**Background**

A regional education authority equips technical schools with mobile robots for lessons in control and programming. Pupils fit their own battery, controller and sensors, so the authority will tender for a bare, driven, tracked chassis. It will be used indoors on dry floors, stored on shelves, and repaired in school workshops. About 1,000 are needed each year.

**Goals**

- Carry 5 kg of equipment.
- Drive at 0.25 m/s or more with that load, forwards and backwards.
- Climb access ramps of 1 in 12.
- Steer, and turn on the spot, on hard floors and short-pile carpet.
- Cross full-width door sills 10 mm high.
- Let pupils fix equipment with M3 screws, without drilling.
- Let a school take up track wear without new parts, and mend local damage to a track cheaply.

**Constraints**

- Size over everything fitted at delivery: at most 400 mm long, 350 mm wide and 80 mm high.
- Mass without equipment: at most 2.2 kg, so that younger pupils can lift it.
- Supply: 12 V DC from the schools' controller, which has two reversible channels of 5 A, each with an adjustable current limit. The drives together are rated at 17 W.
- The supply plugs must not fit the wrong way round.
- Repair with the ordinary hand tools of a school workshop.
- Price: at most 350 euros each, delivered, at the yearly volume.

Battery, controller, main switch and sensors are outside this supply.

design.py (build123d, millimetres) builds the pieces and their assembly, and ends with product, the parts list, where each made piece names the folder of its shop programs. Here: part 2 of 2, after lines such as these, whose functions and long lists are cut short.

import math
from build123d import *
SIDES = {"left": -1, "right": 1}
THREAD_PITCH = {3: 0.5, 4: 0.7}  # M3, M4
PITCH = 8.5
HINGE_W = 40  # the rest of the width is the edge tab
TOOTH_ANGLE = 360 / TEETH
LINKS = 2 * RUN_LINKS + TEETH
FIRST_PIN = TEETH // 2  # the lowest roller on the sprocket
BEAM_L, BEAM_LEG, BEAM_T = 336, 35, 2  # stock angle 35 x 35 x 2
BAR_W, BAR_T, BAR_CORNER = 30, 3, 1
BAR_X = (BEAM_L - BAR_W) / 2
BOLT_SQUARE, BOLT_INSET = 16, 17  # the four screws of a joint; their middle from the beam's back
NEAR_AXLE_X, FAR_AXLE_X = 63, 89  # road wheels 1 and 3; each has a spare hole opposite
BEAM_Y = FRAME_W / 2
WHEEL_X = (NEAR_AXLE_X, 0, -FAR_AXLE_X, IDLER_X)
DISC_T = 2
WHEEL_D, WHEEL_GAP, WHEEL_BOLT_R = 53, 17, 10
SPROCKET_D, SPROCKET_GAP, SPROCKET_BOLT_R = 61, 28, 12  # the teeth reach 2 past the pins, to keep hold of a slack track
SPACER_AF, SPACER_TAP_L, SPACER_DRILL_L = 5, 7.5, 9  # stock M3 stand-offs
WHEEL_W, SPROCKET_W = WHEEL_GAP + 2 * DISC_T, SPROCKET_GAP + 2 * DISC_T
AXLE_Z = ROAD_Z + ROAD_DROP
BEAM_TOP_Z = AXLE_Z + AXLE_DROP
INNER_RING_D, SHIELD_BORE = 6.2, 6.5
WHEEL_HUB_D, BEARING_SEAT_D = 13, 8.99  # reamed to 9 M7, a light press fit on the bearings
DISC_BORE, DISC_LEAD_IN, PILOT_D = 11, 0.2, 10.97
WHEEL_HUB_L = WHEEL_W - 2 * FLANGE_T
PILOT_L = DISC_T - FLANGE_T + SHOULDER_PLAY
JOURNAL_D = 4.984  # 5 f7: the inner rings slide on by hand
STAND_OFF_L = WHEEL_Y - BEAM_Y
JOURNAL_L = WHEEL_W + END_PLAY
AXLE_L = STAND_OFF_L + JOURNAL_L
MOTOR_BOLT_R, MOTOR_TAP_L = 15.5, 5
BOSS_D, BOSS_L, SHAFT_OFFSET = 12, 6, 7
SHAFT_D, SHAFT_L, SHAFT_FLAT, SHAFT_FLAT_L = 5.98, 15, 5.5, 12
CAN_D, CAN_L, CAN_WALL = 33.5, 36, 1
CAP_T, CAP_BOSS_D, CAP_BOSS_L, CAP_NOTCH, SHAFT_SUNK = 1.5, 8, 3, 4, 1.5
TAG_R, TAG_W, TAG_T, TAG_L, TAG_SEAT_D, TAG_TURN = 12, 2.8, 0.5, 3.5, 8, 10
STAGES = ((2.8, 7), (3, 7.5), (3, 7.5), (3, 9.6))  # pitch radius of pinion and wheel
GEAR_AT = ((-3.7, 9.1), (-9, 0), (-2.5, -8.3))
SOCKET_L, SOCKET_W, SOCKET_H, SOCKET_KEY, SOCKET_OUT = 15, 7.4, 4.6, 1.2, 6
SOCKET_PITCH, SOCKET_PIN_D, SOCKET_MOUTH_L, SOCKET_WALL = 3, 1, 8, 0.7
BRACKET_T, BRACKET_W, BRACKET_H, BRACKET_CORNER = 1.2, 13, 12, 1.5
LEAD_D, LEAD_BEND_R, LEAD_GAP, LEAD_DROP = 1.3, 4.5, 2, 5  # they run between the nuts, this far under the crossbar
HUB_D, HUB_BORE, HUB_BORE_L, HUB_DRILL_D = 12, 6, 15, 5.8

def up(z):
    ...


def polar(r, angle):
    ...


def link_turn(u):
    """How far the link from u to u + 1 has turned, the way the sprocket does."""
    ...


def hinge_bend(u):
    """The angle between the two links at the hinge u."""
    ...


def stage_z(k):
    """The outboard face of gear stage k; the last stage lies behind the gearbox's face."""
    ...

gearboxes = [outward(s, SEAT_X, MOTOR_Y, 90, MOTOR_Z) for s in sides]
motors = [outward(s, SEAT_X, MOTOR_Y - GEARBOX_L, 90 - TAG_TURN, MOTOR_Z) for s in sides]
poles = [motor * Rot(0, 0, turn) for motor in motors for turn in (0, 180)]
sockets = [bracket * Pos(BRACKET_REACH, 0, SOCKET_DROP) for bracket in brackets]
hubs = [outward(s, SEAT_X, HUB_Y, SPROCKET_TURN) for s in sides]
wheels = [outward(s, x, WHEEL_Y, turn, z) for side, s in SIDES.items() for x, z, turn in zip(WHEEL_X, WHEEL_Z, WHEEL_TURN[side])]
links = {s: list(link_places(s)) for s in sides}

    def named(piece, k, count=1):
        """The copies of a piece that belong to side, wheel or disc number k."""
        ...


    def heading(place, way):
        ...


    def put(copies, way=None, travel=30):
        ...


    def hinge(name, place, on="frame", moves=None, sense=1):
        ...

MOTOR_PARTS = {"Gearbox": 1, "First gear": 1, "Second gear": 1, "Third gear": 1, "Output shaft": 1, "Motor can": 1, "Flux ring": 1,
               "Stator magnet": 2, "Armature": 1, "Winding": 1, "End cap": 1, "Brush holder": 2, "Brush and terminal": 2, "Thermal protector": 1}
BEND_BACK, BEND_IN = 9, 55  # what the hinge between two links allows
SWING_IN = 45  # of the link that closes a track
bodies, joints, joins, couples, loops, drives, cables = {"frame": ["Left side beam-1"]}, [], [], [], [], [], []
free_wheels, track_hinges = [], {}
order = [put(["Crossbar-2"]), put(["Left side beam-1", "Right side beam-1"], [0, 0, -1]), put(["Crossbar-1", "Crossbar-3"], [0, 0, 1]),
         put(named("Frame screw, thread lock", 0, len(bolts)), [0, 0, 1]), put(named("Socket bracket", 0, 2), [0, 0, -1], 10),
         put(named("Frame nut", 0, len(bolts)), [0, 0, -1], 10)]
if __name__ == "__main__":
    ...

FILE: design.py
    for k, (side, s) in enumerate(SIDES.items()):
        out, inward, n, sprocket = [0, s, 0], [0, -s, 0], k + 1, f"{side} sprocket"

        # The drive: armature, three cluster gears, output shaft, hub, sprocket.
        bodies[sprocket] = [f"{piece}-{n}" for piece in ("Output shaft", "Drive hub", "Inner sprocket disc", "Outer sprocket disc", "Index pin", "Hub washer", "Hub screw, thread lock")]
        bodies[sprocket] += named("Grub screw, thread lock", k, 2) + named("Sprocket spacer", k, 3) + named("Sprocket screw, thread lock", k, 6)
        joints.append(hinge(sprocket, gearboxes[k] * Pos(SHAFT_OFFSET, 0)))
        driver, mate = sprocket, f"Output shaft-{n}"
        for i, piece in reversed(list(enumerate(("Armature", "First gear", "Second gear", "Third gear")))):
            name, copy, (pinion_r, wheel_r) = f"{side} {piece.lower()}", f"{piece}-{n}", STAGES[i]
            bodies[name] = [copy] if i else [copy, f"Winding-{n}"]
            joints.append(hinge(name, gearboxes[k] * Pos(*GEAR_AT[i - 1], stage_z(i - 1)) if i else motors[k]))
            couples.append({"follows": name, "drive": driver, "ratio": -round(wheel_r / pinion_r, 2), "between": [copy, mate], "unit": True})
            driver, mate = name, copy
        joins += [[f"Index pin-{n}", f"{row} sprocket disc-{n}", "press"] for row in ("Inner", "Outer")]
        # The gear motor is ordered to this rating: 8.8 mN m at 5,000 rpm and 0.7 A, through 50:1 at 66 %, pull a track with 10 N at 0.3 m/s.
        drives.append({"joint": sprocket, "by": [f"Motor can-{n}", f"Armature-{n}"], "rated": 0.29, "peak": 0.88, "speed": 600, "brake": False})
        order += [
            {"put": [copy for piece, count in MOTOR_PARTS.items() for copy in named(piece, k, count)], "path": [[0, -s * (BOSS_L + SHAFT_L + 2), 0], [60, 0, 0]]},
            put(named("Motor screw, thread lock", k, 4), out), {"put": [f"Supply socket-{n}"], "path": [[SOCKET_OUT + BRACKET_T + 1, 0, 0], [0, -s * BEAM_LEG, 0]]},
            # The sprocket is screwed up on its hub, which centres both discs while the pin clocks them.
            {"group": sprocket, "steps": [put([f"Drive hub-{n}"]), put([f"Outer sprocket disc-{n}"], out), put([f"Hub washer-{n}"], out), put([f"Hub screw, thread lock-{n}"], out),
                                          put(named("Sprocket spacer", k, 3), inward), put(named("Sprocket screw, thread lock", 2 * k + 1, 3), out), put([f"Inner sprocket disc-{n}"], inward),
                                          put([f"Index pin-{n}"], out, SPROCKET_W + 5), put(named("Sprocket screw, thread lock", 2 * k, 3), inward)]},
            put([f"@{sprocket}"], out), put(named("Grub screw, thread lock", k, 2), heading(hubs[k], (1, 0)), 10)]

        for i, name in enumerate(f"{side} {wheel}" for wheel in ("wheel 1", "wheel 2", "wheel 3", "idler")):
            w = len(WHEEL_X) * k + i
            (near, far), (near_ring, far_ring), (near_race, far_race) = (named(piece, w, 2) for piece in ("Wheel disc", "Bearing outer ring", "Bearing inner ring"))
            centre = f"Wheel hub-{w + 1}"
            bodies[name] = [centre, near, far, near_ring, far_ring, *named("Wheel spacer", w, 3), *named("Wheel screw, thread lock", w, 6)]
            joints.append(hinge(name, wheels[w] * up(WHEEL_W / 2)))
            joins += [[near_ring, centre, "press"], [far_ring, centre, "press"]]
            free_wheels.append(name)
            order += [
                {"group": name, "steps": [put([centre]), put([near_ring, near_race], inward), put([far_ring, far_race], out), put([near], inward),
                                          put(named("Wheel spacer", w, 3), out), put(named("Wheel screw, thread lock", 2 * w, 3), inward),
                                          put([far], out), put(named("Wheel screw, thread lock", 2 * w + 1, 3), out)]},
                put(named("Wheel axle", w), out), put(named("Wide washer" if i % 2 else "Axle washer", w // 2), inward, 10), put(named("Axle screw, thread lock", w), inward, 20),
                put([f"@{name}"], out), put(named("End washer", w), out), put(named("End screw, thread lock", w), out)]

        track, pins, places = named(f"{side.title()} track link", 0, LINKS), named("Track pin", k, LINKS), links[s]
        chain, middles = [f"{side} link {i + 1}" for i in range(LINKS)], [place * Pos(0, -s * HINGE_W / 2) for place in places]
        closing = LINKS // 2 + 1
        for name, link_copy, pin_copy in zip(chain, track, pins):
            bodies[name] = [link_copy, pin_copy]
            joins.append([pin_copy, link_copy, "press"])
        joints.append(hinge(f"{side} roller", middles[0], sprocket, chain[0]) | {"range": [-20, 20], "limp": True})
        for i in (*range(1, closing), 0, *range(LINKS - 1, closing, -1)):
            name, u = f"{side} hinge {i + 1}", FIRST_PIN - i
            joint = hinge(name, middles[i], chain[i - 1], chain[i], -1) if 0 < i < closing else hinge(name, middles[i], chain[i], chain[i - 1])
            joints.append(joint | {"range": [round(limit - hinge_bend(u), 1) for limit in (-BEND_BACK, BEND_IN)], "limp": True})
            track_hinges[name] = u
        loops.append({"between": chain[closing - 1:closing + 1], "at": list(middles[closing].position), "axis": [0, 1, 0]})
        last = min((i for i in range(LINKS) if places[i].position.Z > AXLE_Z), key=lambda i: abs(places[i].position.X + FAR_AXLE_X / 2))
        order += [put([track[i]], heading(places[i], (0, 0, 1)), 12) for i in (*range(last + 1, LINKS), *range(last))]
        order += [{"put": [track[last]], "turn": {"at": list(middles[last].position), "axis": [0, -1, 0], "angle": SWING_IN}, "path": [[-2.2, 0, 0], [0, 0, -20], [0, s * 50, 0]]},
                  put(pins, out, HINGE_W)]

        # The leads pass between the frame nuts, run under the crossbar and come down the motor's cap, red to the upper tag
        joins.append([f"Supply socket-{n}", f"Socket bracket-{n}", "snap"])
        r, z, down = LEAD_BEND_R, BEAM_TOP_Z - LEAD_DROP, [0, 0, -1]
        for pole, colour in enumerate(("red", "black")):
            tag = (poles[2 * k + pole] * Pos(TAG_R, 0, TAG_W / 2 - CAN_L - CAP_T - TAG_L)).position
            entry = (sockets[k] * Pos(SOCKET_OUT - SOCKET_L, s * (pole - 0.5) * SOCKET_PITCH)).position
            x, y = BAR_X + (pole - 0.5) * LEAD_GAP, s * (BEAM_Y - BOLT_INSET + (pole - 0.5) * LEAD_GAP)
            way = [(entry, [1, 0, 0]), ((BAR_X - BOLT_SQUARE / 2, y, z), [1, 0, 0]), ((x - r, y, z), [1, 0, 0]), ((x, y - s * r, z), inward)]
            x = x if pole else tag.X
            way += [((x, tag.Y + s * r, z), inward), ((x, tag.Y, z - r), down)]
            way += [((x, tag.Y, tag.Z + r), down), ((x - r, tag.Y, tag.Z), [-1, 0, 0]), (tag, [-1, 0, 0])] if pole else [(tag, down)]
            cables.append({"d": LEAD_D, "finish": f"{colour} plastic", "through": [["frame", list(at), along] for at, along in way]})

    def driven(pitches):
        pose = {name: round(hinge_bend(u - pitches) - hinge_bend(u), 4) for name, u in track_hinges.items()}
        roller = (link_turn(FIRST_PIN - 1 - pitches) - link_turn(FIRST_PIN - 1) + pitches * TOOTH_ANGLE + 180) % 360 - 180
        pose |= {f"{side} roller": round(roller, 4) for side in SIDES}
        pose |= dict.fromkeys(free_wheels, round(-math.degrees(pitches * PITCH / (WHEEL_D / 2)), 1))
        return pose | {"roll": math.radians(pitches * TOOTH_ANGLE) * SPROCKET_D / 2}

    poses = [driven(i / 4) for i in (*range(4 * FIRST_PIN), *range(4 * FIRST_PIN, -1, -1))]
    show = [{"move": {name: value for name, value in pose.items() if value != before[name]}, "seconds": 0.07, "steady": True} for before, pose in zip(poses, poses[1:])]

    def made(folder, material, finish, **more):
        return {"folder": folder, "material": material, "finish": finish, **more}

    def motor_part(material, finish, grams, **more):
        name = "gear motor 12 V 8 W, brushed, with suppression varistor and PTC protector, 37 mm spur gearbox 50:1, 100 rpm, 0.29 N m, bronze bush for 250 N radial at 10 mm, to hold 0.1 N m at the shaft with the power off"
        return {"bought": name, "material": material, "finish": finish, "grams": grams, **more}

    def bearing_part(grams):
        return {"bought": "flanged ball bearing MF95ZZ 5x9x3", "material": "steel", "finish": "steel", "grams": grams}

    def stainless(name, **more):
        return {"bought": name, "finish": "stainless steel", **more}

    def m3_thread(x, y, z0, z1):
        return {"male": False, "d": 3, "pitch": THREAD_PITCH[3], "from": [x, y, z0], "to": [x, y, z1]}

    def stand_off(length, grams):
        threads = [m3_thread(0, 0, 0, SPACER_TAP_L), m3_thread(0, 0, length, length - SPACER_TAP_L)]
        return {"bought": f"hexagon stand-off M3, female-female, {SPACER_AF} AF, {length} long", "material": "brass", "finish": "brass", "grams": grams, "threads": threads}

    product = {
        "name": "Aluminium tracked tank chassis",
        "yearly": 1000,
        "pieces": {
            "Left side beam": made("left_side_beam", "aluminium 6063-T6", "aluminium"),
            "Right side beam": made("right_side_beam", "aluminium 6063-T6", "aluminium"),
            "Crossbar": made("crossbar", "aluminium 5052-H32", "aluminium"),
            "Socket bracket": made("socket_bracket", "stainless steel 304", "stainless steel"),
            "Wheel disc": made("wheel_disc", "aluminium 5052-H32", "aluminium"),
            "Inner sprocket disc": made("inner_sprocket_disc", "aluminium 5052-H32", "aluminium"),
            "Outer sprocket disc": made("outer_sprocket_disc", "aluminium 5052-H32", "aluminium"),
            "Drive hub": made("drive_hub", "brass C360", "brass"),
            "Wheel axle": made("wheel_axle", "stainless steel 303", "stainless steel"),
            "Wheel hub": made("wheel_hub", "stainless steel 303", "stainless steel"),
            "Left track link": made("left_track_link", "acetal (POM)", "black plastic"),
            "Right track link": made("right_track_link", "acetal (POM)", "black plastic"),
            "Track pin": made("track_pin", "stainless steel 304", "stainless steel"),
            "Gearbox": motor_part("zinc", "chrome", 62, threads=[m3_thread(*polar(MOTOR_BOLT_R, 30 + 60 * i), 0, -MOTOR_TAP_L) for i in range(6)]),
            "First gear": motor_part("steel", "steel", 5),
            "Second gear": motor_part("steel", "steel", 6),
            "Third gear": motor_part("steel", "steel", 6),
            "Output shaft": motor_part("stainless steel", "stainless steel", 14),
            "Motor can": motor_part("steel", "zinc steel", 30),
            "Flux ring": motor_part("steel", "#b8b84a paint", 22),
            "Stator magnet": motor_part("ferrite", "dark grey plastic", 12),
            "Armature": motor_part("steel", "steel", 38),
            "Winding": motor_part("copper", "copper", 14),
            "End cap": motor_part("steel", "zinc steel", 8),
            "Brush holder": motor_part("PA6", "dark grey plastic", 0.2),
            "Brush and terminal": motor_part("phosphor bronze", "brass", 0.3),
            "Thermal protector": motor_part("HDPE", "black plastic", 0.1),
            "Supply socket": {"bought": "12 V DC power socket, 2 poles, 5 A, keyed and latching, snap-in panel mount", "material": "PA6", "finish": "white plastic", "grams": 0.8},
            "Wheel spacer": stand_off(WHEEL_GAP, 2.2),
            "Sprocket spacer": stand_off(SPROCKET_GAP, 4.2),
            "Index pin": {"bought": "slotted spring pin ISO 13337 3 x 32", "material": "spring steel", "finish": "blackened steel", "grams": 0.6},
            "Bearing outer ring": bearing_part(0.5),
            "Bearing inner ring": bearing_part(0.2),
            "Frame screw, thread lock": stainless("ISO4762 M4x10"),
            "Frame nut": stainless("ISO4032 M4"),
            "Motor screw, thread lock": stainless("ISO4762 M3x6"),
            "Grub screw, thread lock": {"bought": "ISO4026 M3x4"},
            "Sprocket screw, thread lock": stainless("ISO4762 M3x8"),
            "Wheel screw, thread lock": stainless("ISO4762 M3x8"),
            "Hub screw, thread lock": stainless("ISO4762 M4x8"),
            "Hub washer": stainless("ISO7089 M4"),
            "Axle screw, thread lock": stainless("ISO4762 M4x10"),
            "Axle washer": stainless("ISO7089 M4"),
            "Wide washer": {"bought": "hardened washer 4.3 x 18 x 2, 45 HRC, zinc flake", "material": "steel", "finish": "zinc steel", "grams": 3.8},
            "End washer": stainless("small washer ISO 7092 M3, 3.2 x 6 x 0.5", material="stainless steel 304", grams=0.1),
            "End screw, thread lock": stainless("ISO7380 M3x6"),
        },
        "bodies": bodies,
        "joins": joins,
        "joints": joints,
        "couples": couples,
        "loops": loops,
        "drives": drives,
        "rolls": {"along": [-1, 0, 0], "wheels": [[f"{side} sprocket", f"Outer sprocket disc-{k + 1}"] for k, side in enumerate(SIDES)]},
        # The chassis carries no battery, switch or controller, and has no brake, encoder or sensor.
        # Its one rail is 12 V, from the user's fused and switched three-cell pack through a dual H-bridge of 5 A a channel; that switch stops both drives.
        # The fuse is 5 A, and each channel is limited to 1.7 A, the gearbox's peak torque. Each motor has a PTC protector of its own,
        # which holds 0.8 A and opens within 30 s at 1.7 A, or 5 s at 3 A, before a stalled winding has warmed by 70 K.
        # Left motor: channel A, Supply socket-1, a red and a black lead of 0.35 mm2 to its tags; 0.7 A rated, 3 A if stalled without the limit.
        # Right motor: channel B, Supply socket-2, likewise.
        "cables": cables,
        "order": order,
        "tools": [{"on": "Crossbar-2", "at": [0, 0, BEAM_TOP_Z + BAR_T], "payload_kg": 5}],
        "carries": [{"on": named("Crossbar", 0, 3), "newtons": 50}],
        "show": show,
        "tolerances": {
            "Wheel hub": {"datums": [[PILOT_D / 2 - 0.5, 0, 0]], "features": [
                {"at": [BEARING_SEAT_D / 2, 0, WHEEL_HUB_L / 2], "size": [-0.005, 0.01]}, {"at": [PILOT_D / 2 - 0.5, 0, WHEEL_HUB_L], "place": 0.05},
                *({"at": [PILOT_D / 2, 0, z], "size": "js8"} for z in (PILOT_L / 2, WHEEL_HUB_L - PILOT_L / 2))]},
            "Wheel axle": {"datums": [[INNER_RING_D / 2 - 0.2, 0, STAND_OFF_L]], "features": [
                {"at": [JOURNAL_D / 2, 0, AXLE_L - JOURNAL_L / 2], "size": "js7", "ra": 0.8}, {"at": [JOURNAL_D / 2 - 0.5, 0, AXLE_L], "place": 0.05}]},
            "Wheel disc": {"features": [{"at": [DISC_BORE / 2, 0, DISC_T / 2], "size": "H8"}]},
            "Drive hub": {"features": [{"at": [0, HUB_BORE / 2, HUB_BORE_L / 2], "size": "H7"}]}},
        "spec": {"grams": 1800, "volts": 12, "watts": 17},
    }
